**Crimp cable lug for 50 mm² flexible cable, one M10 bolt**

**Who needs it and why**
- Switchboard builders and installers end stranded copper cables on copper busbars and M10 studs, indoors and dry.
- They crimp the lug on the cable, shrink a sleeve over the joint, then bolt the lug down. Only the lug is ours.

**Volume**
- 500,000 a year.

**Must fit**
- Conductor: IEC 60228 class 5, 50 mm², 9.5 to 10.5 mm across. Strands must go in by hand without catching.
- Installers' hexagon dies, closing to 11 mm across the flats. Two crimps need 17 mm of straight barrel.
- M10 bolt, hole to ISO 273 fine. The ISO 7089 washer, 20 mm outside, must not overhang the lug. A conical washer goes above it.
- The busbar runs on under the cable, so no part of the lug may stand below the contact face.
- Some terminals have a wall 14 mm from the stud's centre, on the side away from the cable. The lug must turn 45° either way without touching it.
- Existing studs leave 3.5 mm for the bolted part of the lug.

**Size and mass**
- At most 70 mm long, 24 mm wide and 35 g.

**Electrical duty**
- 190 A continuous, running no hotter than the conductor's 90 °C.
- 7 kA for one second.

**Mechanical duty**
- Steady pull of 100 N along the cable without lasting bend.
- Type-test pull of 3,000 N, along the cable, without breaking or letting go. Lasting bend is allowed.

**Handling**
- No edge may cut the sleeve or the installer's hands.

## Design

**What the crimp and the bolt ask for**

The lug makes two joints. One must squeeze strands and metal into a solid mass, so it wants a soft, closed ring. The other must press flat on a bar under a washer. Between them the metal carries 190 A, and it should offer at least the conductor's 50 mm² so that it doesn't become the hot spot.

The pull acts on the cable's axis while the bolt holds the lug at the bar. That offset bends the flat part, and it matters more than the plain tension.

**One piece of tube, or something else**

I consider three ways to get a round barrel and a flat palm in one part.

- Milling from bar needs a blank of about 63 x 22.4 x 14 mm. In copper that is 176 g for a lug that may weigh 35 g. At 500,000 a year most of the copper would become chips.
- Stamping from 1.5 mm sheet and rolling the barrel leaves a seam that the crimp can open unless it is brazed. The palm is then one layer thick: 22.4 x 1.5 mm gives about 34 mm², well short of 50.
- Pressing one end of a seamless tube flat gives a closed barrel, and both walls end up in the palm. The whole section of the tube carries on to the bolt.

I take the tube. The material is copper ETP, annealed, because it must fold flat without cracking and then flow in the crimp. Conductor and busbar are copper and the site is dry, so I leave it bare.

**The die settles the wall**

The largest conductor is 10.5 mm across, so an 11 mm bore leaves 0.5 mm for pushing it in. The die's hexagon, 11 mm across the flats, has an area of 0.866 x 11² = 105 mm². Strands and wall together should fill it with a little to spare.

- A 1.25 mm wall has 48 mm² of metal. With 50 mm² of strands that makes 98 mm², which leaves voids.
- A 1.5 mm wall has 59 mm², which makes 109 mm². The die closes it solid and the surplus flows lengthwise.
- A 2 mm wall has 82 mm², which makes 132 mm², far too much for the die. It would also flatten to 4 mm, over the 3.5 mm that the studs leave, and weigh about 43 g.

So the tube is 14 mm outside with a 1.5 mm wall. Dies made for a 10 mm bore don't suit it.

**A palm that keeps its folds**

Two 1.5 mm walls pressed hard together make 2.9 mm, and the tube's metal then spreads to 20.9 mm. That gives the 20 mm washer only 0.45 mm on each side. With bolt and holes at their tolerance limits, bolt and washer can together shift (10.68 - 9.73) / 2 + (10.77 - 9.73) / 2 = 1 mm, and the washer would overhang by some 0.5 mm. So I press the palm down to 2.7 mm, where the metal spreads to 22.4 mm: 19.7 x 2.7 plus the two round folds is 58.9 mm², the same as the tube's. I could trim the sides to a round 20 mm, but that would cut into the folds and leave the washer no margin. Left whole, the palm gives the washer 1.2 mm on each side. It bears on the 19.7 mm flat between the folds.

The hole is 10.5 mm, 11 mm from the nose. The washer then ends 1 mm short of the nose. A square nose would put its corners 15.7 mm from the stud's centre, and they would hit the terminal wall when the lug turns. A nose arc of 16 mm radius brings the corners in to 12.9 mm.

I press the palm level with the bottom of the barrel. If it lay on the tube's axis, the barrel would stand (14 - 2.7) / 2 = 5.65 mm below the contact face and foul the busbar. The price is that the pull now has a lever of 7 - 1.35 = 5.65 mm about the middle of the palm.

**The neck and the stop inside it**

On the centre line the flat ends at 24 mm from the nose. With its 0.5 mm rounding, the crease stays about 2.9 mm clear of the washer. From there a domed neck rises over 20 mm to the round barrel. The crease curves back and runs out into the folds at 31.5 mm. I want the height to change gradually, because the roof has to stretch here and a sudden step could tear it.

The bore closes under the dome to a wedge. Its height falls below the conductor's diameter about 23 to 26 mm in from the mouth, depending on the conductor, and that stops the strands. The round barrel is 63 - 44 = 19 mm long, enough for both crimps. A 0.8 mm chamfer at 45° gathers the strands and leaves a 0.7 mm land at the mouth.

**Making half a million**

1. Cut the tube square. The finished metal, with the hole and nose scrap, amounts to about 64 mm of tube. The dome draws the upper wall back, so I start with 67 mm and settle the length at the tool try-out.
2. Press one end shut with a shaped punch and die over a mandrel. The mandrel must draw out through the 11 mm bore, so it supports the middle of the roof and leaves the wider sides of the pocket to form freely.
3. Pierce the hole. It is far wider than the palm is thick, so the punch is sturdy.
4. Crop the nose in one stroke of a profiled punch.
5. Countersink the mouth.
6. Tumble, to break the edges that could cut a sleeve. The upper edges of hole and nose are rounded to 0.4 mm.

Nothing is bought in except the tube, and the factory assembles nothing. The installer slides on the sleeve, strips the cable, pushes it home, crimps next to the neck and then next to the mouth, files off any fins, and shrinks the sleeve. Then come the palm, flat washer, conical washer and nut. The conical washer keeps up the clamping force as the soft copper settles.

**Check against the brief**

The model that follows doesn't yet have the higher barrel asked for below; it must be in it before the lug is released.

- **Conductor entry:** met; 11 mm bore for 10.5 mm at most, with a chamfered mouth.
- **Dies:** met on nominal area, 109 mm² into 105. IEC 60228 sets a conductor's resistance, not its exact area, so the fill must still be worked out for the leanest conductor and the thinnest wall. The grip is to be tested. So is the closing: the 14 mm tube is wider than the hexagon's 12.7 mm across corners, so metal may squeeze out as fins between the dies. The installer must file any fin flush before shrinking the sleeve, or it could cut sleeve and hands; that costs some time on each lug, and the buyer has yet to be asked about it. If filing is refused and fins appear, tube and dies must be matched anew.
- **Straight barrel:** met, 19 mm for the 17 mm that two crimps need.
- **Bolt and washer:** met by calculation; the hole is 10.5 mm, and the washer has 1.2 mm at each side and 1 mm at the nose for a shift of at most 1 mm. The nose may therefore not be cropped nearer than 11 mm to the hole's centre. The try-out must show that the metal spreads as calculated: if the palm comes out under 20 + 2 x 1 = 22 mm wide, it must be pressed thinner still.
- **Nothing below the contact face:** met for the lug itself, 0 mm. Room for the sleeve is missed: where the barrel isn't crimped, nothing is left for the sleeve's wall above a busbar that runs on. The barrel must sit higher above the contact face by at least the wall of the thickest shrunk sleeve, which lengthens the pull's lever by as much. The buyer has to name that sleeve. Then the rise in the neck's floor has to be worked out, with a mandrel that can form it and still draw out through the bore; the fit is to be tested.
- **Wall at 14 mm:** met; the corners reach 12.9 mm, or 13.4 mm with the most bolt play.
- **Stud length:** met, 2.7 mm of the 3.5 mm available.
- **Size and mass:** met as drawn; 63 mm long of 70, 22.4 mm wide of 24, 31 g of 35.
- **190 A:** the barrel runs at 190 / 58.9 = 3.2 A/mm², against 3.8 in the conductor. Beside the hole only 30.6 mm² remain, but about half the current should have passed into the bar by then, which gives 3.1. The temperature also depends on the two joints, so it is to be tested.
- **7 kA for one second:** 119 A/mm² in the barrel against 140 in the conductor, and about 114 beside the hole on the same assumption. To be tested with the joints.
- **100 N steady pull:** met by calculation as drawn, but only for cold copper; creep at 90 °C isn't in the sum. To be tested once the barrel is raised. The moment is 100 x 5.65 = 565 N mm. On the full palm's section modulus of 26 mm³ it gives 22 MPa, plus 2 MPa of tension. If the two layers slipped freely the total would be about 45 MPa, still under soft copper's yield of roughly 70. Beside the hole the washer holds the layers together; there the modulus is 13 mm³ and the total about 46 MPa, even without the bar's support. Each millimetre that the barrel is raised adds about 8 MPa: 2 mm gives about 62 MPa, too close to a rough yield to rely on, and much over 3 mm would reach it and call for a thicker or harder palm. A palm pressed thinner still would add to this, so the raised lug must be pulled with 100 N, long and at 90 °C, and measured for lasting bend.
- **3,000 N type test:** 3,000 / 30.6 = 98 MPa mean tension beside the hole, about half of soft copper's strength. The offset palm will bend for good, which the brief allows. Breaking and crimp grip are to be tested.
- **Edges:** to be tested on samples with a sleeve. The upper edges of hole and nose are rounded; their lower edges and the mouth's outer edge rely on tumbling alone.

Two more weak spots remain. The pressed neck keeps dirt out but is not watertight, which I accept for dry rooms. The dome is unproven: its punch, die and mandrel need a try-out on a tube press, estimated at 35 tonnes. Stock flattening jaws would leave a straight crease and a plain slope instead.

design.py (build123d, millimetres) builds the pieces and their assembly, and ends with product, the parts list, where each made piece names the folder of its shop programs. Its other words: bodies: what moves as one, the first standing still; order: each copy with the way it comes from, and how far; stands: false if it is held, hung or bolted down; mounted: what a wall, door or bench holds; yearly: how many are made in a year; spec: the ratings, loads, sizes and flows of such a product; tools: tool points with their payload.

FILE: design.py
"""Bare copper tube cable lug for a 50 mm2 conductor and an M10 bolt.

The nose is at y = 0, the barrel runs toward +y, and the contact face lies on z = 0.
"""
from build123d import *


MATERIAL = "copper ETP"

LENGTH = 63
TUBE_D = 14  # a crimp hexagon 11 across the flats closes it solid on the strands; dies for a 10 bore don't
WALL = 1.5
BORE_D = TUBE_D - 2 * WALL
AXIS_Z = TUBE_D / 2  # the barrel's bottom is level with the contact face
ENTRY = 0.8  # chamfer that leads the strands in

PALM_W = 22.4  # the 20 washer can shift 1 to either side
PALM_T = 2.7  # two unbonded walls pressed hard together, drawn as one solid
PALM_L = 21  # as far as the sides are parallel
FOLD_R = PALM_T / 2  # each fold keeps the whole wall
NOSE_R = 16
HOLE_D = 10.5  # M10 bolt or stud, ISO 273 fine
HOLE_Y = 11
EDGE_R = 0.4  # sheared edges of nose and hole, rolled by the punch and by tumbling

# The dome takes a shaped punch and mandrel; stock jaws leave a straight crease and a plain slope
CREASE_Y = 24  # the flat ends here on the centre line, clear of the washer
CREASE_R = 0.5  # edge of the flattening punch
ROOT_Y = 31.5  # the crease runs out into the folds
ROOT_W = 18.5
BARREL_Y = 44  # the tube is round from here on
NECK = [  # y, width, height, radius of the lower corners
    (CREASE_Y, 7, PALM_T - 0.1, FOLD_R),  # starts just under the palm's top
    (28, 15.2, 6.4, FOLD_R),
    (ROOT_Y, ROOT_W, 9.2, FOLD_R),
    (35, 16.8, 11.5, 3.3),
    (38, 15, 13, 5.4),
    (41, 14.2, 13.8, 6.7),
]
POCKET = [  # the bore closes to a wedge that stops the conductor; the roof thins as it stretches
    (25.5, 5, 0.6, 0.3),
    (28.5, 12.2, 3.5, 0.3),
    (ROOT_Y, 15.5, 6, 0.3),
    (35, 13.8, 8.5, 1.8),
    (38, 12, 10, 3.9),
    (41, 11.2, 10.8, 5.2),
]


def arch(y, width, height, corner, floor=0):
    """Section of the partly flattened tube: a vault on a flat floor."""
    flat = width / 2 - corner
    with BuildLine(Plane.XZ.offset(-y)) as outline:
        EllipticalCenterArc((0, floor + corner), width / 2, height - corner, arc_size=180)
        CenterArc((-flat, floor + corner), corner, 180, 90)
        Line((-flat, floor), (flat, floor))
        CenterArc((flat, floor + corner), corner, 270, 90)
    return Face(outline.wire())


def disc(y, d):
    """Round section, in four arcs that carry on the four edges of an arch."""
    plane = Plane((0, y, AXIS_Z), x_dir=(1, 0, 0), z_dir=(0, -1, 0))
    arcs = [(0, 180), (180, 269), (269, 271), (271, 360)]
    return Face(Wire([Edge.make_circle(d / 2, plane, *arc) for arc in arcs]))


def outside(start=0):
    """The pressed tube as it fills the jaws, from y = start to the mouth."""
    with BuildPart() as body:
        # Neck: its front is a dome that sinks into the palm along the curved crease
        loft([*(arch(*row) for row in NECK), disc(BARREL_Y, TUBE_D)])
        Box(PALM_W, 2 * ROOT_Y, 2 * FOLD_R, mode=Mode.SUBTRACT)  # up to the root, the palm is its floor

        # Palm, with a fold along each side that curves in to the root
        with BuildSketch(Plane.XZ.offset(-PALM_L)):
            SlotOverall(PALM_W, PALM_T, align=(Align.CENTER, Align.MIN))
        extrude(amount=PALM_L - start)
        for share in (0, 0.5, 1):
            with BuildSketch(Plane.XZ.offset(-PALM_L - share * (ROOT_Y - PALM_L))):
                SlotOverall(PALM_W - share ** 2 * (PALM_W - ROOT_W), PALM_T, align=(Align.CENTER, Align.MIN))
        loft()

        # The punch's edge rounds the crease until it fades into the folds
        fade = Plane.XZ.offset(CREASE_R - ROOT_Y)
        rear = split(bisect_by=fade, keep=Keep.BOTTOM, mode=Mode.PRIVATE)
        split(bisect_by=fade)
        fillet(body.edges().sort_by_distance((0, CREASE_Y, PALM_T))[0], CREASE_R)
        add(rear)

        # Barrel
        extrude(disc(BARREL_Y, TUBE_D), LENGTH - BARREL_Y, dir=(0, 1, 0))
    return body.part


def inside():
    """The bore and the pocket under the neck."""
    with BuildPart() as room:
        loft([*(arch(*row, floor=WALL) for row in POCKET), disc(BARREL_Y, BORE_D)])
        extrude(disc(BARREL_Y, BORE_D), LENGTH - BARREL_Y, dir=(0, 1, 0))
    return room.part


def make_lug():
    with BuildPart() as lug:
        # Pressed tube and entry chamfer
        add(outside())
        add(inside(), mode=Mode.SUBTRACT)
        mouth = lug.faces().sort_by(Axis.Y)[-1]
        chamfer(mouth.inner_wires()[0].edges(), ENTRY)

        # Nose arc and bolt hole
        with BuildSketch():
            Rectangle(2 * NOSE_R, NOSE_R)
            with Locations((0, NOSE_R)):
                Circle(NOSE_R, mode=Mode.SUBTRACT)
            with Locations((0, HOLE_Y)):
                Circle(HOLE_D / 2)
        extrude(amount=PALM_T, mode=Mode.SUBTRACT)
        top = lug.faces().filter_by(Plane.XY).sort_by(Axis.Z)[-1]
        fillet(top.edges().filter_by(GeomType.CIRCLE), EDGE_R)
    return lug.part


if __name__ == "__main__":
    lug = make_lug()
    assembly = Compound(children=[
        Location((0, 0, 0)) * lug,  # Lug-1
    ])

product = {
    "name": "Copper tube cable lug 50-10-11",
    "yearly": 500000,
    "pieces": {"Lug": {"folder": "lug", "material": MATERIAL, "finish": "copper"}},
    "bodies": {"lug": ["Lug-1"]},
    "order": [{"put": ["Lug-1"]}],
    "stands": False,
    "mounted": ["Lug-1"],  # the installer bolts the palm to a busbar or terminal
    "spec": {
        "size": [LENGTH, PALM_W, TUBE_D],
        "grams": 31,
        "mates": [["Lug-1", "lug M10", [0, HOLE_Y, 0], [0, 0, -1]],
                  ["Lug-1", "barrel 50 mm2", [0, LENGTH, AXIS_Z], [0, 1, 0]]],
        # The nut, bolt and washers are the installer's; the crimped cable comes off with the lug
        "swap": {"pull": [0, 0, 1], "grip": "Lug-1", "release": "M10 nut", "live": False, "tools": True},
        "volts": 35000,  # inside a cable termination that insulates it; the palm is no water block
        "amps": 190,  # set by the cable; 3.2 A a mm2 in barrel and palm
        "hz": 50,
        "ka": 7,  # for one second
        "watts_lost": 1.2,  # at 90 C, with the crimp and the bolted joint
        # A type-test pull of 60 N a mm2, which bends the offset palm for good and must not break it
        "loads": [{"on": "Lug-1", "newtons": 3000, "way": [0, 1, 0], "at": [0, LENGTH, AXIS_Z]}],
    },
}
